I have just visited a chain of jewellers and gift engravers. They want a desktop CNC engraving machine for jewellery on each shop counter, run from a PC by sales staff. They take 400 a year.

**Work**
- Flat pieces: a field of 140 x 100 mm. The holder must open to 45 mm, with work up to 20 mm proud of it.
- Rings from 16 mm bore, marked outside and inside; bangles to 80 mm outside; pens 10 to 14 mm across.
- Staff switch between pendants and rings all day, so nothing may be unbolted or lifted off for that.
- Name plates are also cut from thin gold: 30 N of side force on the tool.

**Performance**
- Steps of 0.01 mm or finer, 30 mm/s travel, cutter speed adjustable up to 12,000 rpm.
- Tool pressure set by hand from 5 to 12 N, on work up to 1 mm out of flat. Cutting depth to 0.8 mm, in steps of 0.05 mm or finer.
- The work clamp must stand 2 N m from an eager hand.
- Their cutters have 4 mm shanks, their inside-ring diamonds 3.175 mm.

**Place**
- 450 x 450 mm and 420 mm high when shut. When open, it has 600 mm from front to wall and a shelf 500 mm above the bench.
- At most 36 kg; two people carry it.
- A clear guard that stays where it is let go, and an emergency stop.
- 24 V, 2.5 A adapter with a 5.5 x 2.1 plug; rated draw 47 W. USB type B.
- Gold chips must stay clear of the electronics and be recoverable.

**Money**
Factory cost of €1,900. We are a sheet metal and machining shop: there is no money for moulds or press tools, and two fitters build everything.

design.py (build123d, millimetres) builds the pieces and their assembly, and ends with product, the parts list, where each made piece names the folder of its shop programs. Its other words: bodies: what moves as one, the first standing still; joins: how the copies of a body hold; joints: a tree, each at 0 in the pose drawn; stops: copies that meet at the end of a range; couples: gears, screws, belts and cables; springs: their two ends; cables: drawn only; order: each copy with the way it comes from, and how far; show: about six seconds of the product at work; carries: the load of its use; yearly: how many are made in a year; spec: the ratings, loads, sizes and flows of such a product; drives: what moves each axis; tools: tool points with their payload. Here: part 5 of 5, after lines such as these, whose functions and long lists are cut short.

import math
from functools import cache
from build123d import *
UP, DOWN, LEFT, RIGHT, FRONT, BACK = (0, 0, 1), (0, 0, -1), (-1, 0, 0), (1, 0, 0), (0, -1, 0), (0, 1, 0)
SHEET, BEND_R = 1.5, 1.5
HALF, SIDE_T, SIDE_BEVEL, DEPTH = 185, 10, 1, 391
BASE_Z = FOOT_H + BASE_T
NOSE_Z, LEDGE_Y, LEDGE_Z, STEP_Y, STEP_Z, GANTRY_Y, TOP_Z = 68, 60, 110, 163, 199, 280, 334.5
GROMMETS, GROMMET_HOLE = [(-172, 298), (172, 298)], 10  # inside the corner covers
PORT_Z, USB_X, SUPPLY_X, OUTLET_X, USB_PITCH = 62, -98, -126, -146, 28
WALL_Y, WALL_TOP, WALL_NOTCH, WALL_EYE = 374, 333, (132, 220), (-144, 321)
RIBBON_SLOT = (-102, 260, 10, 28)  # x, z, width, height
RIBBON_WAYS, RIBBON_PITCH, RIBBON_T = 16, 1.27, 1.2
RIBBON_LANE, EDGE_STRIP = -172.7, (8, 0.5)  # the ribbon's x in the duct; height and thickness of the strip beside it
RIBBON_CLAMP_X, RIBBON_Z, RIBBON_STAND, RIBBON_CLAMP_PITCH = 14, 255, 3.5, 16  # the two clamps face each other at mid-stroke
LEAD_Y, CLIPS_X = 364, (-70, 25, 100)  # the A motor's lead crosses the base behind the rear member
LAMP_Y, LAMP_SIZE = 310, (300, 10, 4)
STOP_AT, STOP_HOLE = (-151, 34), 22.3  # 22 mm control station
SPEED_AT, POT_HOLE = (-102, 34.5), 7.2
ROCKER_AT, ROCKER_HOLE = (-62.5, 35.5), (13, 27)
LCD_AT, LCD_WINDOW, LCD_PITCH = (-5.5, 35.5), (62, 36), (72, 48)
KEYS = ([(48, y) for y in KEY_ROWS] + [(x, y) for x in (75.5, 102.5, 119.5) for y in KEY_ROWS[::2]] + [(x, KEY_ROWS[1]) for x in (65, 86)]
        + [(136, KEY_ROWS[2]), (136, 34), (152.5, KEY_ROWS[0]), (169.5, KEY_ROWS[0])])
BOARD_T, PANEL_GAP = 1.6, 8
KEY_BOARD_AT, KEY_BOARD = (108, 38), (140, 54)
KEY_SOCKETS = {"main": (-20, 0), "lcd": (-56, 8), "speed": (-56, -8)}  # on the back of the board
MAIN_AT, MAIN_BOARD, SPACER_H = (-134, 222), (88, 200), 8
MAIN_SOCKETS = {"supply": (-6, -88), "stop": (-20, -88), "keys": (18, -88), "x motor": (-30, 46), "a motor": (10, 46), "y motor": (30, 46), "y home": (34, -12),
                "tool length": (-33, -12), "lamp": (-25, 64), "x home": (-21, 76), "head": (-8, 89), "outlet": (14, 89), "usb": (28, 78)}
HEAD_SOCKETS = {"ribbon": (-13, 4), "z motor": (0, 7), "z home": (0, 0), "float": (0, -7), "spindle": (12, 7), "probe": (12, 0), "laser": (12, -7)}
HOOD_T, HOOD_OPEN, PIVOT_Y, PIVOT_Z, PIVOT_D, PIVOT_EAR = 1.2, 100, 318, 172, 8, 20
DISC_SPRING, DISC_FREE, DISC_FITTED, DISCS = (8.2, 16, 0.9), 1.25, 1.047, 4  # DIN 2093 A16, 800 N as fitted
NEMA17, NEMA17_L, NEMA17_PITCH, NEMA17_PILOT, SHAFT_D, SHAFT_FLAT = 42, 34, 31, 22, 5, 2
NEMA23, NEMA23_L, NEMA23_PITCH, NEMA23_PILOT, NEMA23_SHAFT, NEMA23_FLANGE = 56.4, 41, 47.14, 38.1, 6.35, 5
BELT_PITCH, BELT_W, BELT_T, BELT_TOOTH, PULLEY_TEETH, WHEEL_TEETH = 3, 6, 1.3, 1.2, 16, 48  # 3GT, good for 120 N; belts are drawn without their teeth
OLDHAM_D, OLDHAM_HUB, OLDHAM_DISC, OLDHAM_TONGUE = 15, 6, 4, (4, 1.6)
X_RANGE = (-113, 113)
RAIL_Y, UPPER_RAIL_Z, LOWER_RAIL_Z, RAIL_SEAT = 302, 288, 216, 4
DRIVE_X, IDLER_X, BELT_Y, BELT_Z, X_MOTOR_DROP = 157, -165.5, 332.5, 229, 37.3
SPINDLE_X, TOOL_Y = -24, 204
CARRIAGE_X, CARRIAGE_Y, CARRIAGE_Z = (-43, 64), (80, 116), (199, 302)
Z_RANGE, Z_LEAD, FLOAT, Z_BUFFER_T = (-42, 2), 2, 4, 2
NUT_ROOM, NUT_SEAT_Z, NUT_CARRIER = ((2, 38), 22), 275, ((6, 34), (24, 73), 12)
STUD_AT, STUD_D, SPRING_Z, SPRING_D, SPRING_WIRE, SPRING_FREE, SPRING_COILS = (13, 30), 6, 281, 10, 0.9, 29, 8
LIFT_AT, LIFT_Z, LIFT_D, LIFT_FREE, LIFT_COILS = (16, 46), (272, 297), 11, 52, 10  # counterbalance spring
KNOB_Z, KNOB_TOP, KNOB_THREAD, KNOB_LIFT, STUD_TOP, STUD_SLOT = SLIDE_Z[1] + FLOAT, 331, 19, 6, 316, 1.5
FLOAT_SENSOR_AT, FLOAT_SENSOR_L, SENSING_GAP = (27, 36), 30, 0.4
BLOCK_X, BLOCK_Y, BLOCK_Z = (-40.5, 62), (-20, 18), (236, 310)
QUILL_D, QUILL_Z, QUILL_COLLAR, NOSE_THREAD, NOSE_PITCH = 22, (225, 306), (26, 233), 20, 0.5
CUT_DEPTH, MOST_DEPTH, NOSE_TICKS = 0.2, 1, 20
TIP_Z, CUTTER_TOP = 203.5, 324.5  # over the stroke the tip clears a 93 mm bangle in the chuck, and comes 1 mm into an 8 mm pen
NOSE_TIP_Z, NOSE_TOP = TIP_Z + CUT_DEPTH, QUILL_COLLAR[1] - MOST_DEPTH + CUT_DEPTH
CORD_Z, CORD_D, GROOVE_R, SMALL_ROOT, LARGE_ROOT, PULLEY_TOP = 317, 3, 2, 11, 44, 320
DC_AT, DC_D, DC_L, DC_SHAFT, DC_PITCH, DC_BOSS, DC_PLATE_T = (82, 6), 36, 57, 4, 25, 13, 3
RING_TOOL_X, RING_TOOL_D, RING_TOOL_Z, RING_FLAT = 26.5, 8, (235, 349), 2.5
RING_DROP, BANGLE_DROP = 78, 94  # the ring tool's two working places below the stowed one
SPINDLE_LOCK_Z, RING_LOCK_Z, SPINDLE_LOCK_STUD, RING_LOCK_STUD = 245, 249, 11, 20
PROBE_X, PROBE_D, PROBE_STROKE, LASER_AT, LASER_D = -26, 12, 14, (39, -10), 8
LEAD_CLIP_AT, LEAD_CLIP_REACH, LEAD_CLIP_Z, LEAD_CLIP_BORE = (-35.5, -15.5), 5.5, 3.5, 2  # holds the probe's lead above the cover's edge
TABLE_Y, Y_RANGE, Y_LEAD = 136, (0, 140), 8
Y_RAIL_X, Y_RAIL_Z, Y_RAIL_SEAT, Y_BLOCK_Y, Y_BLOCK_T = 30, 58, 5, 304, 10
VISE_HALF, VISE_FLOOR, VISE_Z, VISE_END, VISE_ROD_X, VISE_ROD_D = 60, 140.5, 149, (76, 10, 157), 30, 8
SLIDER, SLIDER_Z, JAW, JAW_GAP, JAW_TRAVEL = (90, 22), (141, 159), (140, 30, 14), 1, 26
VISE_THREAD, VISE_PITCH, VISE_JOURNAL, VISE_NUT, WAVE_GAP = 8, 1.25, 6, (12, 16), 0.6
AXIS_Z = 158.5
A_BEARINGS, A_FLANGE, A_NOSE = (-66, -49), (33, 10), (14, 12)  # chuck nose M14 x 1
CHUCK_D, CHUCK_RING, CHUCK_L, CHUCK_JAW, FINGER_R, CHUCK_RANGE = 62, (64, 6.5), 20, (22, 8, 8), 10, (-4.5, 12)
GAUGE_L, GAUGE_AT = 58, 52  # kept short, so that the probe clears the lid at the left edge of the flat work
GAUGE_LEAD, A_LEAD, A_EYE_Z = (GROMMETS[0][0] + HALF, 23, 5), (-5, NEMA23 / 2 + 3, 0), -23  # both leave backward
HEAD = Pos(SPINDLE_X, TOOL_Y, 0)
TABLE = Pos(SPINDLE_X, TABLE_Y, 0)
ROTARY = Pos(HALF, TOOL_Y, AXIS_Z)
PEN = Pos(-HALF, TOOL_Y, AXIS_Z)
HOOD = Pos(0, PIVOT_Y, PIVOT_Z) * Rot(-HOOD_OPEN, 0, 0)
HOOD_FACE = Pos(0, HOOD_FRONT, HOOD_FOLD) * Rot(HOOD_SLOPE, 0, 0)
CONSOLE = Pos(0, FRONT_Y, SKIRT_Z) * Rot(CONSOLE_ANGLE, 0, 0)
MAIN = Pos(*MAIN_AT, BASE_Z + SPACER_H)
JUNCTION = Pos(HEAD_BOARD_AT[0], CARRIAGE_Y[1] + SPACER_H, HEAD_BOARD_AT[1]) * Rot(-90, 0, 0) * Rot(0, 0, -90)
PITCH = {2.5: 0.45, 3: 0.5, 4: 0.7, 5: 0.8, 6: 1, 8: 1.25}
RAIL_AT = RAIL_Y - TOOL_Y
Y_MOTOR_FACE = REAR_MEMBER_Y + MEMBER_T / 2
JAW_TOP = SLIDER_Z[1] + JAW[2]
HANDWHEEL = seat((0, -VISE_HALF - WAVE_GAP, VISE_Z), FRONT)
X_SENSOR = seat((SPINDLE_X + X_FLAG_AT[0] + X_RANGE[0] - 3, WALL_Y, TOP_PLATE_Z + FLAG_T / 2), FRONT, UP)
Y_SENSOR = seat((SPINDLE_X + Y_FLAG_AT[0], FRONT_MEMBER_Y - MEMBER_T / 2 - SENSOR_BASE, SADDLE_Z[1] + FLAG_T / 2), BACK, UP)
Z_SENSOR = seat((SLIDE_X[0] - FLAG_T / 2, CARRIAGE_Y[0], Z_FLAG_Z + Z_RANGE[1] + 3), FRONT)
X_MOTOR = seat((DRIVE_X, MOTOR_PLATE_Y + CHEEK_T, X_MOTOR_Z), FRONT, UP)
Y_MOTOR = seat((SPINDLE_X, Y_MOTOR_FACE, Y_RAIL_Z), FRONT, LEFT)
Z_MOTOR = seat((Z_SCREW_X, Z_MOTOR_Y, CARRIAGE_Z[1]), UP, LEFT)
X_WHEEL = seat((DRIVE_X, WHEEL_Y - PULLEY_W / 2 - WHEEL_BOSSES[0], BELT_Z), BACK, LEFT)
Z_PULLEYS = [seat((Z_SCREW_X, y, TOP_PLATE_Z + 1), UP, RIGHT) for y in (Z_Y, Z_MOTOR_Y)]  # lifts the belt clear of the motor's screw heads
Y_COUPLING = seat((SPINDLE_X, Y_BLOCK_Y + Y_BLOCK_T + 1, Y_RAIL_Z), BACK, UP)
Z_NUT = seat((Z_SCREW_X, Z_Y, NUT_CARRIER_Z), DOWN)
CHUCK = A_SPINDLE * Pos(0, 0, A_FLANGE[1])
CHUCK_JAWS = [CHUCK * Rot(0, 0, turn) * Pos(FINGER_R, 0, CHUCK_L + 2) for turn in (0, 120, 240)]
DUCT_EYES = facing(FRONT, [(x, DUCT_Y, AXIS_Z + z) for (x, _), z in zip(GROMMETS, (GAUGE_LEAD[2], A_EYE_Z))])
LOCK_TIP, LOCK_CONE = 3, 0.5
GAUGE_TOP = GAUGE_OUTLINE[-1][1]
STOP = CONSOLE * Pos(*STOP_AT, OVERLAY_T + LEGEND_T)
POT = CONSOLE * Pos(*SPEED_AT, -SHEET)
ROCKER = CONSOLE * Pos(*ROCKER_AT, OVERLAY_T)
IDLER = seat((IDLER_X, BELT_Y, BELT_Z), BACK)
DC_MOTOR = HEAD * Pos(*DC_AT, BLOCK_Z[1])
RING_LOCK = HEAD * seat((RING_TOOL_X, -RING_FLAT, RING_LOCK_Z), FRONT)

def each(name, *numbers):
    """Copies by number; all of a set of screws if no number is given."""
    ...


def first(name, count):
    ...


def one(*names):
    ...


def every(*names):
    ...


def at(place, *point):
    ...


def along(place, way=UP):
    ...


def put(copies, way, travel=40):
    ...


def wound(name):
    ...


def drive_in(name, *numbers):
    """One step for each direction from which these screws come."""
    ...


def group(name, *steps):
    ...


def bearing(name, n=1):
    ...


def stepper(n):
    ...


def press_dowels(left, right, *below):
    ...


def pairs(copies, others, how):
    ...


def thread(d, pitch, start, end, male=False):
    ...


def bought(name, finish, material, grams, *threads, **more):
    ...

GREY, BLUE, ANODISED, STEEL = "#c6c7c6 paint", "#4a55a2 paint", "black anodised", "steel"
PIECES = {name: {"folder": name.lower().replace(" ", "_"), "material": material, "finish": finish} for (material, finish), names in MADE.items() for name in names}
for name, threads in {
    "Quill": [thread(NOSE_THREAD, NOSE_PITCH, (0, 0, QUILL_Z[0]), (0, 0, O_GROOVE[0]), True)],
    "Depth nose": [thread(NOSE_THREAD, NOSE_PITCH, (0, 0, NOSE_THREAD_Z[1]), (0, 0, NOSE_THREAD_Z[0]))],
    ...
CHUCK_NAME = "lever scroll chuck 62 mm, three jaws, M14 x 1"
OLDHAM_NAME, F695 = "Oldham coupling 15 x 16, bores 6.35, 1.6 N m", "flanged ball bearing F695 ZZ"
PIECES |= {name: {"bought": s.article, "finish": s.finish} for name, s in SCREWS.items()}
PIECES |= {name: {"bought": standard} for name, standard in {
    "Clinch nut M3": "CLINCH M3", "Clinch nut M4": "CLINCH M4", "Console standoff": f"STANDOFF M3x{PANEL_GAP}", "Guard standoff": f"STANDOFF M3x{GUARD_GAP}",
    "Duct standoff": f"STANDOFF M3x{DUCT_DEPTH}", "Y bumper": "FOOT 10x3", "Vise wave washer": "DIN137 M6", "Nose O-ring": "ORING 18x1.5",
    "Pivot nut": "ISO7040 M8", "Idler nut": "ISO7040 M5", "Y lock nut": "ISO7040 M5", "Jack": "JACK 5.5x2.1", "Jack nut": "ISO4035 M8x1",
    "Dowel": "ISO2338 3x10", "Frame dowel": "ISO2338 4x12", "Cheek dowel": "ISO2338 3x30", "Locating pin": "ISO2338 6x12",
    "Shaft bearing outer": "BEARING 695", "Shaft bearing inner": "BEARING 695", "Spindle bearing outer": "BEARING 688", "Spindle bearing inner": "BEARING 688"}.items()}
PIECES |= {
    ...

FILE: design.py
    "A coupling hub": bought(OLDHAM_NAME, "stainless steel", STEEL, 7, thread(3, 0.5, *[(r, 0, OLDHAM_HUB / 2) for r in (OLDHAM_D / 2, NEMA23_SHAFT / 2)])),
    "A coupling disc": bought(OLDHAM_NAME, "bronze", "bronze", 4),
    "Chuck body": bought(CHUCK_NAME, STEEL, STEEL, 270, thread(A_NOSE[0], 1, (0, 0, 0), (0, 0, 13))),
    "Scroll ring": bought(CHUCK_NAME, STEEL, STEEL, 120),
    "Chuck jaw": bought(CHUCK_NAME, STEEL, STEEL, 11, thread(4, 0.7, (0, 0, 0), (0, 0, -6.5))),
}

BODIES = {
    "frame": one("Base plate"),
    "hood": one("Hood skin", "Left hood side", "Right hood side", "Window tape", "Window") + first("Hood bumper", 2),
    "x rotor": one("Stepper rotor") + ["Pulley-2", "X pulley screw-2"],
    "countershaft": one("Countershaft", "Pulley", "Belt wheel") + each("X pulley screw", 1, 3) + each("Shaft bearing inner", 1, 2),
    "idler": one("Idler"),
    "carriage": one("X carriage", "Top plate", "Belt anchor", "Belt clamp", "Head board", "Z belt", "Flag") + ["Stepper-3", "Home sensor-3"] + first("Bushing 12", 2)
    + first("Bushing 16", 2) + first("Dowel", 2) + first("Z rod", 2) + first("Z buffer", 2) + ["Shaft bearing outer-4", "Foot bearing outer-1"] + each("Board spacer", 7, 8)
    + one("Upper sleeve", "Lower sleeve") + first("X keeper", 2) + ["Ribbon clamp-2"] + every("X keeper screw", "Head clamp screw")
    + every("Top plate screw", "Z rod screw", "Z motor screw", "Z sensor screw", "X flag screw", "Belt anchor screw", "Belt clamp screw", "Head board screw"),
    "z rotor": ["Stepper rotor-3", "Z motor pulley-1", "Z pulley screw-2"],
    "z screw": one("Z screw", "Z pulley screw") + ["Pulley-3", "Shaft bearing inner-4", "Foot bearing inner-1"],
    "z nut": one("Z nut", "Nut carrier", "Pressure stud", "Lift spring") + every("Z nut screw"),
    "pressure knob": one("Pressure knob"),
    "slide": one("Z slide", "Pressure spring", "Float sensor", "Sensor nut", "Tool block", "Head cover", "Quill", "Preload wave washer", "Nose O-ring", "Motor mount", "Spindle motor",
                 "Round belt", "Spindle lock", "Probe", "Lead clip", "Laser pointer") + ["Flag-3"] + first("Bushing 8", 4) + first("Z keeper", 2) + each("Dowel", 3, 4) + first("Spindle bearing outer", 2)
    + every("Z flag screw", "Z keeper screw", "Tool block screw", "Probe screw", "Lead clip screw", "Laser screw", "Motor mount screw", "Spindle motor screw", "Head cover screw"),
    "nose": one("Depth nose"),
    "spindle": one("Spindle shaft", "Circlip", "Spindle pulley", "Spindle pulley screw", "Cutter knob", "Cutter screw", "Cutter") + first("Spindle bearing inner", 2),
    "spindle rotor": one("Spindle rotor", "Motor pulley", "Motor pulley screw"),
    "ring tool": one("Ring tool bar", "Ring tool arm", "Diamond tip", "Diamond screw"),
    "ring lock": ["Ring lock-1"],
    "probe": one("Probe plunger"),
    "y screw": one("Y screw", "Y coupling", "Y shim", "Y lock nut") + ["Stepper rotor-2", "Shaft bearing inner-3"] + every("Y coupling screw") + first("Y bearing inner", 2),
    "table": one("Saddle", "Y nut", "Y nut spring", "Y take-up nut", "Carrier", "Spacer", "Vise base") + ["Flag-2"] + each("Bushing 12", 3, 4, 5, 6)
    + [c for name in ("Saddle sleeve", "Y keeper", "Leg", "Locating pin", "Lever plate", "Lever stud", "Lever handle", "Vise end", "Vise bush", "Vise rod") for c in first(name, 2)]
    + every("Y nut screw", "Y keeper screw", "Leg screw", "Y flag screw", "Carrier screw", "Lever plate screw", "Vise end screw", "Vise rod screw"),
    "handwheel": one("Vise screw", "Handwheel", "Handwheel screw", "Crank handle", "Handle screw", "Vise wave washer"),
    "front jaw": one("Vise slider", "Vise jaw", "Left hand nut") + each("Jaw screw", 1, 2),
    "rear jaw": ["Vise slider-2", "Vise jaw-2", "Right hand nut-1"] + each("Jaw screw", 3, 4),
    "chuck": one("A rotor", "Rotary spindle", "A spindle screw", "A coupling disc", "Bearing spacer", "Bearing nut", "Chuck body") + first("A coupling hub", 2) + first("Rotary bearing inner", 2),
    "scroll": one("Scroll ring"),
    **{f"finger {n}": [f"Chuck jaw-{n}", f"Finger-{n}"] for n in (1, 2, 3)},
    "speed knob": one("Potentiometer shaft", "Speed knob"),
    "stop button": one("Stop button"),
    "rocker": one("Power rocker"),
}

FRONT_DOWELS, REAR_DOWELS = (1, 3, 5, 6), (2, 4, 7, 8)  # left, right, and two below
JOINS = [
    *pairs(first("Clinch nut M3", 8), one("Deck", "Deck", "Rear panel", "Rear panel", *["Gantry wall"] * 4), "press"),
    *pairs(first("Clinch nut M4", 4) + first("Guard standoff", 4), one("Gantry wall"), "press"),
    *pairs(first("Console standoff", 8), one("Deck"), "press"),
    *pairs(first("Duct standoff", 5), one(*["Cable duct"] * 3, *["Hinge cover"] * 2), "press"),
    *pairs(first("Grommet", 2) + one("Power switch"), one("Deck"), "snap"),
    *pairs(one("Ribbon grommet") + each("Grommet", 3, 4, 5), one("Gantry wall", "Gantry wall", "Cable duct", "Hinge cover"), "snap"),
    *pairs(one("Overlay", "Lamp", "Edge strip"), one("Deck", "Top cover", "Gantry wall"), "glue"),  # adhesive tape
    *pairs(one("Hood skin", "Window"), one("Window tape"), "glue"),
    *pairs(first("Cable clip", len(CLIPS_X)), one("Base plate"), "glue"),
    *pairs(first("Hood bumper", 2) + first("Y bumper", 2), one("Left hood side", "Right hood side", "Front member", "Y bearing block"), "glue"),
    *pairs(one("Left hood side", "Right hood side"), one("Hood skin"), "weld"),  # TIG along the corners, ground flush
    *pairs(first("Key", len(KEYS)) + one("Halt key"), one("Key board"), "solder"),
    *pairs(one("Speed knob", "Ring tool arm"), one("Potentiometer shaft", "Ring tool bar"), "press"),
    *pairs(one("Rail buffer", "Rail ring") + first("Z buffer", 2), one("Upper rail", "Upper rail") + first("Z rod", 2), "press"),
    *pairs(first("Shaft bearing outer", 4) + one("Foot bearing outer"), one("Drive cheek", "X motor plate", "Y bearing block", "Top plate", "X carriage"), "press"),
    *pairs(first("Y bearing outer", 2) + each("Frame dowel", *FRONT_DOWELS), one("Front member"), "press"),
    *pairs(each("Frame dowel", *REAR_DOWELS), one("Rear member"), "press"),
    *pairs(first("Cheek dowel", 2), one("X motor plate"), "press"),
    # Inner rings, and the vise's bushes, have their interference from their tolerance class, and are drawn at the nominal size
    *pairs(first("Shaft bearing inner", 4) + one("Foot bearing inner"), one("Countershaft", "Countershaft", "Y screw", "Z screw", "Z screw"), "press"),
    *pairs(first("Y bearing inner", 2), one("Y screw"), "press"),
    *pairs(first("Spindle bearing outer", 2), one("Quill"), "press"),
    *pairs(first("Spindle bearing inner", 2), one("Spindle shaft"), "press"),
    *pairs(first("Rotary bearing outer", 2) + each("Dowel", 5, 6), one("Rotary housing"), "press"),
    *pairs(first("Rotary bearing inner", 2), one("Rotary spindle"), "press"),
    ["A coupling hub-2", "Rotary spindle-1", "glue"],
    *pairs(first("Dowel", 2), one("X carriage"), "press"),
    *pairs(each("Dowel", 3, 4), one("Z slide"), "press"),
    *pairs(first("Locating pin", 2), one("Carrier", "Spacer"), "press"),
    *pairs(first("Vise bush", 2), first("Vise end", 2), "press"),
    *pairs(one("Left hand nut", "Right hand nut"), first("Vise slider", 2), "press"),
    ["Circlip-1", "Spindle shaft-1", "snap"],
]


def joint(name, kind, on, moves, place, axis, **more):
    return {"name": name, "type": kind, "on": on, "moves": moves, "at": at(place, 0, 0, 0), "axis": list(axis), **more}

JAW_OPENING = JAW_TRAVEL / VISE_PITCH * 360
JOINTS = [
    joint("x", "slide", "frame", "carriage", HEAD * Pos(0, RAIL_AT, LOWER_RAIL_Z), RIGHT, range=X_RANGE),
    joint("y", "slide", "frame", "table", TABLE * Pos(0, 0, Y_RAIL_Z), BACK, range=Y_RANGE),
    joint("z", "slide", "carriage", "z nut", HEAD * Z_NUT, UP, range=Z_RANGE),
    joint("a", "hinge", "frame", "chuck", ROTARY * CHUCK, RIGHT),
    joint("float", "slide", "z nut", "slide", HEAD * Pos(*STUD_AT, NUT_SEAT_Z), UP, range=(0, FLOAT), after={"z": -10}, holds_by="load"),
    joint("spindle", "hinge", "slide", "spindle", HEAD * Pos(0, 0, CORD_Z), DOWN),
    joint("probe", "slide", "slide", "probe", HEAD * Pos(PROBE_X, 0, BLOCK_Z[0]), UP, range=(-PROBE_STROKE, 0)),
    joint("countershaft", "hinge", "frame", "countershaft", X_WHEEL, BACK),
    joint("x motor", "hinge", "frame", "x rotor", X_MOTOR, BACK),
    joint("idler", "hinge", "frame", "idler", IDLER, BACK),
    joint("y screw", "hinge", "frame", "y screw", Y_COUPLING, BACK),
    joint("z screw", "hinge", "carriage", "z screw", HEAD * Z_PULLEYS[0], UP),
    joint("z motor", "hinge", "carriage", "z rotor", HEAD * Z_MOTOR, UP),
    joint("spindle motor", "hinge", "slide", "spindle rotor", DC_MOTOR, DOWN),
    joint("pressure", "screw", "z nut", "pressure knob", HEAD * Pos(*STUD_AT, KNOB_Z), UP, pitch=PITCH[STUD_D], range=(-360 * FLOAT / PITCH[STUD_D], 360 * KNOB_LIFT / PITCH[STUD_D]), holds_by=one("Pressure spring", "Pressure knob")),
    joint("depth", "screw", "slide", "nose", HEAD * Pos(0, 0, NOSE_TOP), UP, pitch=NOSE_PITCH, range=(-360 * CUT_DEPTH / NOSE_PITCH, 360 * (MOST_DEPTH - CUT_DEPTH) / NOSE_PITCH),
          holds_by=one("Nose O-ring", "Depth nose")),  # its setting range; further down it unscrews, for milling
    joint("ring lock", "screw", "slide", "ring lock", RING_LOCK, FRONT, pitch=PITCH[4], range=(-360 * LOCK_CONE / PITCH[4], 180), after={"ring tool": -RING_DROP},
          holds_by=["Ring lock-1", "Ring tool bar-1"]),
    joint("ring tool", "slide", "slide", "ring tool", HEAD * Pos(RING_TOOL_X, 0, RING_LOCK_Z), UP, range=(-BANGLE_DROP, 0), after={"ring lock": 120},
          holds_by=["Ring lock-1", "Ring tool bar-1"]),
    joint("handwheel", "hinge", "table", "handwheel", TABLE * HANDWHEEL, FRONT, range=(-JAW_GAP / VISE_PITCH * 360, JAW_OPENING)),
    joint("front jaw", "slide", "table", "front jaw", TABLE * Pos(0, 0, VISE_Z), FRONT, range=(-JAW_GAP, JAW_TRAVEL)),
    joint("rear jaw", "slide", "table", "rear jaw", TABLE * Pos(0, 0, VISE_Z), BACK, range=(-JAW_GAP, JAW_TRAVEL)),
    joint("scroll", "hinge", "chuck", "scroll", ROTARY * CHUCK, RIGHT, holds_by=one("Scroll ring", "Chuck body")),
    *[joint(f"finger {n}", "slide", "chuck", f"finger {n}", ROTARY * p, along(p, RIGHT), range=CHUCK_RANGE, holds_by=[f"Chuck jaw-{n}", "Chuck body-1"]) for n, p in enumerate(CHUCK_JAWS, 1)],
    joint("hood", "hinge", "frame", "hood", HOOD, RIGHT, range=(0, HOOD_OPEN), holds_by=one("Pivot washer", "Left hood side")),
    joint("speed", "hinge", "frame", "speed knob", POT, along(CONSOLE), range=(-150, 150), holds_by=one("Potentiometer shaft", "Potentiometer")),
    joint("stop", "slide", "frame", "stop button", STOP, along(CONSOLE), range=(-4, 0), holds_by=one("Stop button", "Stop switch")),
    joint("power", "hinge", "frame", "rocker", ROCKER * Pos(0, 0, -1), RIGHT, range=(0, 18), holds_by=one("Power rocker", "Power switch")),
]

COUPLES = [
    {"follows": "countershaft", "drive": "x", "ratio": 360 / (PULLEY_TEETH * BELT_PITCH), "between": ["Pulley-1", "Belt anchor-1"], "belt": "X belt-1"},
    {"follows": "idler", "drive": "countershaft", "between": ["Idler-1", "Pulley-1"], "belt": "X belt-1"},
    {"follows": "x motor", "drive": "countershaft", "between": ["Pulley-2", "Belt wheel-1"], "belt": "Reduction belt-1"},
    {"follows": "y screw", "drive": "y", "ratio": -360 / Y_LEAD, "between": one("Y screw", "Y nut"), "unit": True},
    {"follows": "z screw", "drive": "z", "ratio": -360 / Z_LEAD, "between": one("Z screw", "Z nut"), "unit": True},
    {"follows": "z motor", "drive": "z screw", "between": ["Z motor pulley-1", "Pulley-3"], "belt": "Z belt-1"},
    {"follows": "spindle motor", "drive": "spindle", "between": one("Motor pulley", "Spindle pulley"), "belt": "Round belt-1"},
    {"follows": "front jaw", "drive": "handwheel", "ratio": VISE_PITCH / 360, "between": one("Left hand nut", "Vise screw"), "left": True},
    {"follows": "rear jaw", "drive": "handwheel", "ratio": VISE_PITCH / 360, "between": one("Right hand nut", "Vise screw")},
]

# Peak forces from the motors' holding torque: X 0.26 N m x 3 on a 15.3 pulley, Y 0.26 N m on 8 mm of lead at 50%, Z half of that torque on 2 mm at 25%.
# The spindle's peak is where its silicone belt slips, at 2.1 A in the motor; above its rated torque the limiter slows it, so that it never draws more than 1.4 A.
DRIVES = [
    {"joint": "x", "by": stepper(1), "rated": 50, "peak": 95, "speed": 36},
    {"joint": "y", "by": stepper(2), "rated": 50, "peak": 100, "speed": 36},
    {"joint": "z", "by": stepper(3), "rated": 40, "peak": 100, "speed": 36},
    {"joint": "a", "by": one("A motor", "A rotor"), "rated": 0.4, "peak": 0.55, "speed": 360},
    {"joint": "spindle", "by": one("Spindle motor", "Spindle rotor"), "rated": 0.016, "peak": 0.025, "speed": 15000 * 6},
    {"joint": "probe", "by": one("Probe", "Probe plunger"), "rated": 1, "peak": 2, "speed": 50},
]

OUT, IN = along(CONSOLE), along(CONSOLE, DOWN)
ORDER = [
    {"put": one("Base plate")},
    put(["Runner-2"], DOWN), *drive_in("Runner screw", 6, 7, 8, 9, 10), put(first("Foot", 4), DOWN), *drive_in("Foot screw"),
    put(first("Cable clip", len(CLIPS_X)), UP),
    group("y nut", one("Y screw", "Y nut", "Y nut spring", "Y take-up nut")),
    group("y axis", one("Saddle"), put(first("Saddle sleeve", 2), FRONT, 60), put(each("Bushing 12", 3, 4), FRONT), put(each("Bushing 12", 5, 6), BACK),
          put(one("Y keeper"), FRONT), put(["Y keeper-2"], BACK), *drive_in("Y keeper screw"), put(["@y nut"], BACK, 120), *drive_in("Y nut screw"),
          put(first("Leg", 2), UP), *drive_in("Leg screw"), put(["Flag-2"], UP), *drive_in("Y flag screw"), put(first("Y rail", 2), BACK, 120)),
    group("front member", one("Front member"), *press_dowels(*FRONT_DOWELS), put(bearing("Y", 1), BACK), put(bearing("Y", 2), FRONT), put(one("Y bumper"), BACK),
          put(["Home sensor-2"], FRONT), *drive_in("Y sensor screw")),
    group("y block", one("Y bearing block"), put(bearing("Shaft", 3), FRONT), put(["Y bumper-2"], FRONT)),
    group("rear member", one("Rear member"), *press_dowels(*REAR_DOWELS), put(stepper(2), BACK), *drive_in("Y motor screw")),
    # The lock nut is drawn up until the Y screw's two front bearings have no end play.
    group("y frame", ["@y axis"], put(["@front member"], FRONT), put(one("Y shim"), FRONT), put(one("Y lock nut"), FRONT), put(["@y block"], BACK, 70), put(one("Y coupling"), BACK),
          put(["@rear member"], BACK), *drive_in("Y rail screw"), *drive_in("Y block screw"), *drive_in("Y coupling screw")),
    put(["@y frame"], UP, 100), *drive_in("Member foot screw"), put(one("Chip guard"), UP, 90), *drive_in("Chip guard screw"),
    group("keypad", one("Key board"), put(first("Key", len(KEYS)) + one("Halt key"), OUT)),
    group("deck", one("Deck"), put(each("Clinch nut M3", 1, 2), UP, 8), put(first("Console standoff", 8), OUT), put(first("Grommet", 2), UP), put(one("Overlay"), OUT),
          put(["@keypad"], IN, 20), *drive_in("Key board screw"), put(one("Display"), IN, 20), *drive_in("Display screw"),
          put(one("Stop legend"), OUT), put(one("Stop switch", "Stop button"), OUT, 60), put(one("Stop ring nut"), IN),
          put(one("Potentiometer", "Potentiometer shaft"), IN, 25), put(one("Potentiometer nut"), OUT), put(one("Speed knob"), OUT),
          put(one("Power switch", "Power rocker"), OUT)),
    put(["@deck"], UP, 120), *drive_in("Deck screw"),
    group("rear panel", one("Rear panel"), put(each("Clinch nut M3", 3, 4), UP, 8), put(one("Jack", "Outlet jack"), BACK), put(first("Jack nut", 2), FRONT),
          put(one("USB socket"), FRONT), *drive_in("USB screw")),
    put(["@rear panel"], BACK, 80), *drive_in("Rear deck screw"), *drive_in("Skirt screw"),

    group("cutter", one("Cutter"), put(one("Cutter knob"), UP), *drive_in("Cutter screw")),
    group("spindle shaft", one("Spindle shaft"), put(one("Circlip"), DOWN, 10), put(bearing("Spindle", 1), UP, 95)),
    group("spindle", one("Quill"), put(["@spindle shaft"], DOWN, 100), put(one("Preload wave washer"), UP), put(bearing("Spindle", 2), UP),
          put(one("Spindle pulley"), UP), *drive_in("Spindle pulley screw"), put(one("Nose O-ring"), DOWN, 10), put(one("Depth nose"), DOWN)),
    group("ring tool", one("Ring tool bar"), put(one("Ring tool arm"), RIGHT), put(one("Diamond tip"), DOWN), *drive_in("Diamond screw")),
    group("spindle motor", one("Motor mount"), put(one("Spindle motor", "Spindle rotor"), DOWN), *drive_in("Spindle motor screw"), put(one("Motor pulley"), UP), *drive_in("Motor pulley screw")),
    group("z nut", one("Nut carrier"), put(one("Pressure stud"), UP), put(one("Z screw", "Z nut"), DOWN, 70), *drive_in("Z nut screw"), put(one("Lift spring"), UP)),
    group("slide", one("Z slide"), put(each("Bushing 8", 1, 2), DOWN, 60), put(each("Bushing 8", 3, 4), DOWN), put(first("Z keeper", 2), DOWN), *drive_in("Z keeper screw"),
          put(each("Dowel", 3, 4), FRONT), put(one("Float sensor"), UP), put(one("Sensor nut"), UP),
          put(["Flag-3"], LEFT), *drive_in("Z flag screw"), put(["@z nut"], DOWN, 90), put(one("Pressure spring"), UP), put(one("Pressure knob"), UP),
          put(one("Tool block"), FRONT), *drive_in("Tool block screw"), put(["@spindle"], DOWN, 100), put(one("Laser pointer"), DOWN), *drive_in("Laser screw"),
          put(["@ring tool"], DOWN, 130), put(one("Spindle lock", "Ring lock"), FRONT), put(one("Probe", "Probe plunger"), UP, 110), *drive_in("Probe screw"),
          put(one("Lead clip"), UP), *drive_in("Lead clip screw"), put(["@spindle motor"], UP, 80), *drive_in("Motor mount screw"), wound("Round belt"), put(["@cutter"], UP, 130)),
    group("top plate", one("Top plate"), put(bearing("Shaft", 4), DOWN), put(stepper(3), DOWN), *drive_in("Z motor screw"), put(one("Flag"), UP), *drive_in("X flag screw")),
    group("head", one("X carriage"), put(one("Upper sleeve", "Lower sleeve"), LEFT, 90), put(["Bushing 12-1", "Bushing 16-1"], LEFT, 50), put(["Bushing 12-2", "Bushing 16-2"], RIGHT, 50),
          put(one("X keeper"), LEFT), put(["X keeper-2"], RIGHT), *drive_in("X keeper screw"), put(["Ribbon clamp-2"], BACK), *drive_in("Head clamp screw"), put(bearing("Foot"), UP),
          put(first("Dowel", 2), UP), put(["Home sensor-3"], FRONT), *drive_in("Z sensor screw"), put(one("Belt anchor"), BACK), *drive_in("Belt anchor screw"),
          put(each("Board spacer", 7, 8), BACK), put(one("Head board"), BACK), *drive_in("Head board screw"), put(first("Z buffer", 2), FRONT), put(["@slide"], UP, 120), put(first("Z rod", 2), UP, 120),
          put(["@top plate"], UP, 70), *drive_in("Top plate screw"), *drive_in("Z rod screw"), put(["Pulley-3", "Z motor pulley-1"], UP), *drive_in("Z pulley screw"), wound("Z belt"),
          put(one("Head cover"), FRONT, 70), *drive_in("Head cover screw"), put(one("Upper rail", "Lower rail"), RIGHT, 260), put(one("Rail buffer"), RIGHT, 50), put(one("Rail ring"), LEFT)),

    group("idler", one("Idler fork"), put(one("Idler", "Idler race"), RIGHT), *drive_in("Idler screw"), put(one("Idler nut"), BACK)),
    group("duct", one("Cable duct"), put(first("Duct standoff", 3), RIGHT), put(["Grommet-4"], FRONT)),
    group("gauge", one("Gauge housing"), put(one("Tool length switch"), UP), put(one("Gauge lid"), RIGHT), *drive_in("Gauge lid screw")),
    group("left side", one("Left side"), put(["@idler"], RIGHT), *drive_in("Fork screw"), put(one("Pen holder"), RIGHT), *drive_in("Pen holder screw"), put(one("Pen knob"), FRONT),
          put(["@gauge"], RIGHT, 50), *drive_in("Gauge screw")),
    group("x motor", one("X motor plate"), put(bearing("Shaft", 2), FRONT), put(first("Cheek dowel", 2), FRONT), put(stepper(1), BACK), *drive_in("X motor screw"),
          put(["Pulley-2"], FRONT), *drive_in("X pulley screw", 2)),
    group("cheek", one("Drive cheek"), put(bearing("Shaft", 1), FRONT), put(one("Bearing cap"), FRONT), *drive_in("Bearing cap screw")),
    group("countershaft", one("Countershaft"), put(one("Belt wheel"), BACK), put(one("Pulley"), FRONT), *drive_in("X pulley screw", 1, 3)),
    group("x drive", ["@x motor"], put(["@countershaft"], FRONT), wound("Reduction belt"), put(["@cheek"], FRONT)),
    group("a motor", one("A motor", "A rotor"), put(one("A coupling hub"), LEFT), *drive_in("A spindle screw"), put(one("A coupling disc"), LEFT)),
    group("a spindle", one("Rotary spindle"), put(["A coupling hub-2"], RIGHT)),
    group("rotary", one("Rotary housing"), put(each("Dowel", 5, 6), RIGHT), put(bearing("Rotary", 1), LEFT), put(["@a spindle"], LEFT), put(one("Bearing spacer"), RIGHT, 70),
          put(bearing("Rotary", 2), RIGHT, 70), put(one("Bearing nut"), RIGHT, 70), put(["@a motor"], RIGHT, 80), *drive_in("A motor screw"),
          put(one("Chuck body", "Scroll ring") + first("Chuck jaw", 3), LEFT), put(first("Finger", 3), LEFT)),
    group("right side", one("Right side"), put(["@x drive"], LEFT), *drive_in("Cheek screw"), *drive_in("Motor plate screw"), put(["@rotary"], LEFT), *drive_in("Rotary screw")),
    group("hinge cover", one("Hinge cover"), put(each("Duct standoff", 4, 5), LEFT), put(["Grommet-5"], FRONT)),
    put(["@left side"], LEFT, 90), *drive_in("Member end screw", 1, 2, 3, 4), put(["@head"], RIGHT, 60), *drive_in("X rail screw", 1, 2),
    put(["@right side"], RIGHT, 150), *drive_in("Member end screw", 5, 6, 7, 8), *drive_in("X rail screw", 3, 4), *drive_in("Side foot screw"),
    # The endless X belt is laid round the pulley and the idler before the cheek and the idler's bolt go in
    wound("X belt"), put(one("Belt clamp"), BACK, 60), *drive_in("Belt clamp screw"),

    group("hood", one("Hood skin"), put(one("Left hood side"), LEFT), put(one("Right hood side"), RIGHT),
          put(one("Window tape"), along(HOOD * HOOD_FACE, DOWN)), put(one("Window"), along(HOOD * HOOD_FACE, DOWN)),
          put(first("Hood bumper", 2), along(HOOD, DOWN))),
    group("wall", one("Gantry wall"), put(each("Clinch nut M4", 1, 2), RIGHT), put(each("Clinch nut M4", 3, 4), LEFT), put(each("Clinch nut M3", 5, 6, 7, 8), BACK),
          put(first("Guard standoff", 4), FRONT), put(one("Home sensor"), FRONT), *drive_in("X sensor screw"), put(one("Harness guard"), BACK), *drive_in("Guard screw"),
          put(["Grommet-3", "Ribbon grommet-1"], FRONT), put(one("Edge strip"), RIGHT), put(one("Ribbon clamp"), FRONT), *drive_in("Wall clamp screw")),
    put(["@wall"], BACK, 50), *drive_in("Wall screw"),
    group("top cover", one("Top cover"), put(one("Lamp"), DOWN)),
    put(["@top cover"], UP), *drive_in("Top cover screw"), put(one("Back cover"), BACK), *drive_in("Back cover screw"),
    put(["@hood"], BACK, 120), put(first("Pivot washer", 2), FRONT),
    *[step for n, out, inward in ((1, LEFT, RIGHT), (2, RIGHT, LEFT)) for step in (
        put(each("Pivot shim", n), out), put(each("Hood pivot", n), out), *[put(each("Pivot disc spring", DISCS * (n - 1) + k + 1), inward, 80) for k in range(DISCS)], put(each("Pivot nut", n), inward, 80))],
    *drive_in("Hood stop"), {"put": ["@duct"], "path": [[40, 0, 0], [0, 115, 0]]}, {"put": ["@hinge cover"], "path": [[-105, 0, 0], [0, 115, 0]]}, *drive_in("Duct screw"),

    group("carrier", one("Carrier"), put(one("Locating pin"), UP), put(one("Lever plate"), LEFT), *drive_in("Lever plate screw", 1, 2)),
    put(["@carrier"], UP), *drive_in("Carrier screw"),
    group("spacer", one("Spacer"), put(["Locating pin-2"], UP), put(["Lever plate-2"], LEFT), *drive_in("Lever plate screw", 3, 4)),
    put(["@spacer"], UP, 20),
    group("front jaw", one("Vise slider"), put(one("Left hand nut"), FRONT), put(one("Vise jaw"), UP), *drive_in("Jaw screw", 1, 2)),
    group("rear jaw", ["Vise slider-2"], put(one("Right hand nut"), BACK), put(["Vise jaw-2"], UP), *drive_in("Jaw screw", 3, 4)),
    group("front end", one("Vise end"), put(one("Vise bush"), FRONT)),
    group("rear end", ["Vise end-2"], put(["Vise bush-2"], BACK)),
    group("handwheel", one("Handwheel"), put(one("Crank handle"), FRONT), *drive_in("Handle screw")),
    group("vise", one("Vise screw"), put(["@front jaw"], FRONT, 90), put(["@rear jaw"], BACK, 70), put(["@front end"], FRONT), put(["@rear end"], BACK),
          put(first("Vise rod", 2), BACK, 130), put(one("Vise base"), DOWN), *drive_in("Vise end screw"), *drive_in("Vise rod screw"),
          put(one("Vise wave washer"), FRONT), put(["@handwheel"], FRONT), *drive_in("Handwheel screw")),
    put(["@vise"], UP, 20),
    *[put(each("Lever stud", n) + each("Lever handle", n), LEFT, 38) for n in (1, 2)],
    group("board tray", one("Board tray"), put(one("Runner"), DOWN), *drive_in("Runner screw", 3, 4), put(first("Board spacer", 6), UP), put(one("Main board"), UP), *drive_in("Main board screw")),
    put(["@board tray"], DOWN), *drive_in("Runner screw", 1, 2, 5),
]


def wire(d, colour, *runs):
    """Each run is a body and the corners of the way on it, rounded to three diameters; between two runs the cable hangs free."""
    through = []
    for body, *corners in runs:
        points = [Vector(*c) for c in corners]
        ways = [(b - a).normalized() for a, b in zip(points, points[1:])]
        stations = [(points[0], ways[0])]
        for point, before, after in zip(points[1:], ways, ways[1:]):
            reach = 3.1 * d * math.tan(math.radians(before.get_angle(after)) / 2)
            stations += [(point - before * reach, before), (point + after * reach, after)]
        through += [[body, [round(v, 2) for v in p], [round(v, 3) for v in way]] for p, way in stations + [(points[-1], ways[-1])]]
    return {"d": d, "finish": f"{colour} rubber", "through": through}


def twin(d, colours, body, *corners):
    """The two cores of a lead, side by side."""
    return [wire(d, colour, (body, *[[v + side * 0.4 * d for v in c] for c in corners])) for side, colour in zip((-1, 1), colours)]


PLUG_H = 9


def from_main(socket, z, aside=0):
    """Out of a plug on the main board, up to z."""
    x, y, top = at(MAIN, *MAIN_SOCKETS[socket], BOARD_T + PLUG_H)
    return (x + aside, y, top), (x + aside, y, z)


def from_console(place, depth, to):
    return at(CONSOLE, *place, -depth), at(CONSOLE, *place, -to)


def from_keys(socket, to):
    return from_console([a + b for a, b in zip(KEY_BOARD_AT, KEY_SOCKETS[socket])], PANEL_GAP + BOARD_T + PLUG_H - 2, to)


def on_head(*points):
    return [at(HEAD, *p) for p in points]


def to_junction(socket, x, z, y):
    """Through the carriage's eye at x, z, out to y and back into a plug on the head board."""
    plug = (JUNCTION * Pos(*HEAD_SOCKETS[socket], BOARD_T + PLUG_H - 2)).position
    return on_head((x, CARRIAGE_Y[0] - 4, z), (x, y, z), (plug.X, y, plug.Z), tuple(plug))


def up_the_duct(socket, x, z):
    lane = MAIN_AT[0] + MAIN_SOCKETS[socket][0]
    return *from_main(socket, z), (lane, Y_MOTOR_FACE + 6, z), (x, 381, z + 8), (x, 381, 125), (x, 386.5, 150)


def ribbon_way(k):
    """One way of the flat high-flex head ribbon. Between the clamps 195 of it rolls in a loop of radius 23 to the right, under the Z motor."""
    aside, (slot, z) = (k - (RIBBON_WAYS - 1) / 2) * RIBBON_PITCH, RIBBON_SLOT[:2]
    start, duct, behind, before = from_main("head", 78, aside), RIBBON_LANE + aside, WALL_Y + 6, WALL_Y - RIBBON_STAND
    x, low, bed = SPINDLE_X + RIBBON_CLAMP_X, RIBBON_Z + aside, TOOL_Y + CARRIAGE_Y[1] + RIBBON_STAND
    plug = (HEAD * JUNCTION * Pos(HEAD_SOCKETS["ribbon"][0], HEAD_SOCKETS["ribbon"][1] + aside, BOARD_T + PLUG_H)).position
    fold = plug.Y + 8
    return wire(RIBBON_T, "#55585a", ("frame", *start, (start[0][0], Y_MOTOR_FACE + 6, 78), (duct, 370, 88), (duct, 370, 165), (duct, behind, 188), (duct, behind, 218 - aside),
                                      (slot + 20 + aside, behind, 218 - aside), (slot + 20 + aside, behind, z + aside), (slot, behind, z + aside), (slot, before, z + aside),
                                      (x - 45, before, z + aside), (x - 18, before, low), (x + 14, before, low)),
                ("carriage", (x + 14, bed, low), (x - 9, bed, low), (x - 13, fold, low), (plug.X, fold, low), (plug.X, fold, plug.Z + 8), (plug.X, plug.Y, plug.Z + 8), tuple(plug)))


JACK_BACK, OVER, UNDER = DEPTH - 13, BASE_Z + 32, BASE_Z + 4
ROCKER_TAGS = [(ROCKER_AT[0], ROCKER_AT[1] + side * 5) for side in (-1, 1)]
SWITCH_AT = at(PEN, GAUGE_AT, GAUGE_LEAD[1], GAUGE_TOP)
CLIP_EYE = (LEAD_CLIP_AT[1] + LEAD_CLIP_REACH, BLOCK_Z[1] + LEAD_CLIP_Z)

# Rails: 24 V 2.5 A from the adapter's jack through the power switch and a slow 2.5 A fuse, for the lamp (0.13 A) and the 5 V converter (0.12 A).
#   Motor rail, 24 V 2.2 A, from that rail through the emergency stop's closed contact: four stepper drivers (0.7 A), spindle (1.4 A) or probe solenoid (0.13 A).
#   5 V 1 A from the converter: controller, display, keys, speed knob, sensors, laser, switched outlet.
# X, Y and A steppers: a DRV8825 module each, by four-core leads. Z stepper: the fourth, by the head ribbon and the head board.
# Spindle motor, probe solenoid and laser: a MOSFET each, by the head ribbon; a shunt and a comparator chop the spindle's at a mean 1.4 A.
# Outlet: a MOSFET. No brakes, encoders or fans.
# Inputs: X home, Y home and tool length by their own leads; Z home, float and probe contact by the head ribbon; keys and speed by the key ribbon.
# The leads on the main board have 100 mm to spare for lowering its tray, which is not drawn
CABLES = [
    wire(1.8, "red", ("frame", (SUPPLY_X + 1.2, JACK_BACK, PORT_Z), (SUPPLY_X + 1.2, 52, PORT_Z), *from_console(ROCKER_TAGS[1], 15.7, 25)[::-1])),
    wire(1.8, "red", ("frame", *from_console(ROCKER_TAGS[0], 15.7, 27), (-132, 48, OVER), *from_main("supply", OVER, -2)[::-1])),
    wire(1.8, "black", ("frame", (SUPPLY_X - 1.2, JACK_BACK, PORT_Z), (SUPPLY_X - 1.2, 170, PORT_Z), *from_main("supply", OVER, 2)[::-1])),
    *[wire(1.8, "yellow", ("frame", *from_console((STOP_AT[0] + aside, STOP_AT[1]), 34.7, 43), (STOP_AT[0] + aside, 72, OVER), *from_main("stop", OVER, aside)[::-1])) for aside in (-4, 4)],
    wire(1, "grey", ("frame", *from_keys("main", 40), (-112, 58, 48), (-112, 90, 50), *from_main("keys", 50)[::-1])),  # key ribbon, fourteen ways
    wire(2.5, "grey", ("frame", *from_console((LCD_AT[0] + 30.5, LCD_AT[1]), 15.6, 26), *from_keys("lcd", 26)[::-1])),
    wire(2.2, "grey", ("frame", *from_console((SPEED_AT[0], SPEED_AT[1] + 10), 7.5, 33), *from_keys("speed", 33)[::-1])),
    wire(3.5, "black", ("frame", (USB_X, DEPTH - SHEET - 20, PORT_Z), (USB_X, LEAD_Y, PORT_Z), (MAIN_AT[0] + MAIN_SOCKETS["usb"][0], Y_MOTOR_FACE, PORT_Z),
                        *from_main("usb", PORT_Z)[::-1])),  # turns in behind the rear member, 8 clear of the chip guard
    *[wire(1.4, colour, ("frame", (OUTLET_X + aside, JACK_BACK, PORT_Z), (OUTLET_X + aside, 345, PORT_Z), *from_main("outlet", 50, aside)[::-1]))
      for colour, aside in (("red", -1.2), ("black", 1.2))],
    wire(3.2, "black", ("frame", *up_the_duct("x motor", -179, 66), (-179, 386.5, 233), (DRIVE_X, 385, 233), at(X_MOTOR, NEMA17 / 2 + 4, 0, 5 - NEMA17_L))),
    wire(3.2, "black", ("frame", *from_main("y motor", 54), (-104, 358, 50), (-66, 358, 50), (-66, 379, Y_RAIL_Z), at(Y_MOTOR, NEMA17 / 2 + 4, 0, 5 - NEMA17_L))),
    wire(3.2, "black", ("frame", *from_main("a motor", 70), (-112, LEAD_Y, 70), (-112, LEAD_Y, UNDER), (135, LEAD_Y, UNDER), (135, LEAD_Y, 60), (140, 328, 60), (*GROMMETS[1], 60),
                        (*GROMMETS[1], AXIS_Z + A_EYE_Z), at(DUCT_EYES[1], 0, 0, 10), at(ROTARY, A_LEAD[0], 50, A_LEAD[2]), at(ROTARY, *A_LEAD))),
    wire(2.2, "grey", ("frame", *from_main("y home", 56), (-100, 61, 56), (-62, 66, Y_SENSOR.position.Z), at(Y_SENSOR, 0, -3.2, 1.5))),
    wire(2.2, "grey", ("frame", *up_the_duct("x home", -168, 52), (-168, 386.5, 204), (WALL_EYE[0] - 1.4, 386.5, 204), (WALL_EYE[0] - 1.4, 386.5, 226), (WALL_EYE[0] - 1.4, 382, 244),
                       (WALL_EYE[0] - 1.4, 382, WALL_EYE[1]), (WALL_EYE[0] - 1.4, 366, WALL_EYE[1]), (-157, 366, X_SENSOR.position.Z + 4), at(X_SENSOR, 4, 3.2, 8))),
    *twin(1.2, ("red", "black"), "frame", *up_the_duct("lamp", -173, 59), (-173, 386.5, 208), (WALL_EYE[0] + 1.4, 386.5, 208), (WALL_EYE[0] + 1.4, 386.5, 226), (WALL_EYE[0] + 1.4, 382, 244),
          (WALL_EYE[0] + 1.4, 382, WALL_EYE[1]), (WALL_EYE[0] + 1.4, 362, WALL_EYE[1]), (WALL_EYE[0] + 1.4, 345, TOP_Z - 2), (WALL_EYE[0] + 1.4, LAMP_Y + LAMP_SIZE[1] / 2, TOP_Z - 2)),
    *twin(1.1, ("blue", "black"), "frame", *from_main("tool length", OVER), (*GROMMETS[0], OVER), (*GROMMETS[0], AXIS_Z + GAUGE_LEAD[2]), at(PEN, *GAUGE_LEAD), (*SWITCH_AT[:2], AXIS_Z + GAUGE_LEAD[2]),
          (*SWITCH_AT[:2], SWITCH_AT[2] - 8), at(PEN, GAUGE_AT, 3, GAUGE_TOP - 6.5)),
    *[ribbon_way(k) for k in range(RIBBON_WAYS)],
    wire(2.4, "black", ("carriage", at(HEAD * Z_MOTOR, NEMA17 / 2 + 4, 0, 5 - NEMA17_L), *to_junction("z motor", 0, 0, 148)[2:])),
    wire(1.8, "grey", ("carriage", *on_head((-32, 72, Z_SENSOR.position.Z - 3), (-32, 72, 254.5)), *to_junction("z home", -32, 254.5, 151)[1:])),
    wire(2.4, "black", ("slide", *on_head((DC_AT[0], DC_AT[1] + 11.5, BLOCK_Z[1] - DC_L - 3), (DC_AT[0], DC_AT[1] + 11.5, 241), (60, 24, 241), (-36, 24, 241), (-36, 24, 280), (-36, 34, 280))),
         ("carriage", *to_junction("spindle", -35, 247.5, 146))),
    wire(1.8, "white", ("slide", *on_head((PROBE_X + 7.5, 0, 317), (-12.5, 0, 317), (-12.5, -12, 317), (-23, CLIP_EYE[0], 317), (-30, *CLIP_EYE), (-44, *CLIP_EYE), (-44, 8, CLIP_EYE[1]),
                                          (-39, 40, CLIP_EYE[1]), (-39, 40, 290))), ("carriage", *to_junction("probe", -37.5, 250.5, 149))),
    wire(1.4, "red", ("slide", *on_head((*LASER_AT, BLOCK_Z[0] + 25), (*LASER_AT, BLOCK_Z[1] - 2.5), (LASER_AT[0], 42, BLOCK_Z[1] - 2.5), (-34, 42, BLOCK_Z[1] - 2.5), (-34, 42, 290))),
         ("carriage", *to_junction("laser", -34, 251, 153))),
    wire(1.8, "grey", ("slide", *on_head((*FLOAT_SENSOR_AT, NUT_SEAT_Z + SENSING_GAP + FLOAT_SENSOR_L), (*FLOAT_SENSOR_AT, 312), (18, 46, 312), (-36.5, 46, 312), (-36.5, 46, 290))),
         ("carriage", *to_junction("float", -36, 254, 155))),
]

product = {
    "name": "Desktop CNC jewellery engraver",
    "yearly": 400,
    "pieces": PIECES,
    "bodies": BODIES,
    "joins": JOINS,
    "joints": JOINTS,
    "stops": [
        {"joint": "hood", "at": 0, "between": one("Left hood side", "Hood stop")},
        {"joint": "hood", "at": HOOD_OPEN, "between": one("Hood bumper", "Left side")},
        {"joint": "float", "at": 0, "between": one("Z slide", "Nut carrier")},
        {"joint": "float", "at": FLOAT, "between": one("Z slide", "Pressure knob")},
        {"joint": "ring tool", "at": 0, "between": ["Ring tool bar-1", "Ring lock-1"]},
        {"joint": "ring tool", "at": -BANGLE_DROP, "between": ["Ring tool bar-1", "Ring lock-1"]},
    ],
    "couples": COUPLES,
    "drives": DRIVES,
    "springs": [{"copy": "Pressure spring-1", "from": ["slide", at(HEAD, *STUD_AT, SPRING_Z)], "to": ["pressure knob", at(HEAD, *STUD_AT, KNOB_Z)]},
                {"copy": "Lift spring-1", "from": ["z nut", at(HEAD, *LIFT_AT, LIFT_Z[0])], "to": ["slide", at(HEAD, *LIFT_AT, LIFT_Z[1])]}],
    "tools": [{"on": "Cutter-1", "at": at(HEAD, 0, 0, TIP_Z), "payload_kg": 0}, {"on": "Vise jaw-1", "at": at(TABLE, 0, 0, JAW_TOP), "payload_kg": 2},
              {"on": "Chuck body-1", "at": at(ROTARY * CHUCK, 0, 0, 45), "payload_kg": 0.3}],
    "cables": CABLES,
    "order": ORDER,
    "show": [
        {"move": {"y": TOOL_Y - TABLE_Y - 20, "x": -45}, "seconds": 1},
        {"move": {"z": -30, "spindle": 1440}, "seconds": 0.7},
        {"move": {"x": 45, "y": TOOL_Y - TABLE_Y, "spindle": 3600}, "seconds": 1, "steady": True},
        {"move": {"x": -20, "y": TOOL_Y - TABLE_Y + 20, "spindle": 5400}, "seconds": 0.8, "steady": True},
        {"move": {"z": 0, "spindle": 6120}, "seconds": 0.5},
        {"move": {"x": 88, "y": 0, **{f"finger {n}": -3 for n in (1, 2, 3)}}, "seconds": 1},
        {"move": {"z": AXIS_Z + 10 - NOSE_TIP_Z}, "seconds": 0.5},
        {"move": {"a": 360, "spindle": 9000}, "seconds": 1.2, "steady": True},
        {"move": {"z": 0}, "seconds": 0.4},
        {"move": {"x": 0}, "seconds": 0.6},
    ],
    "carries": [{"on": first("Vise jaw", 2), "newtons": 100}],
    "spec": {"grams": 32500, "size": [400, None, None], "volts": 24, "watts": 47,
             "loads": [{"joint": "handwheel", "newton_metres": 2}]},
}
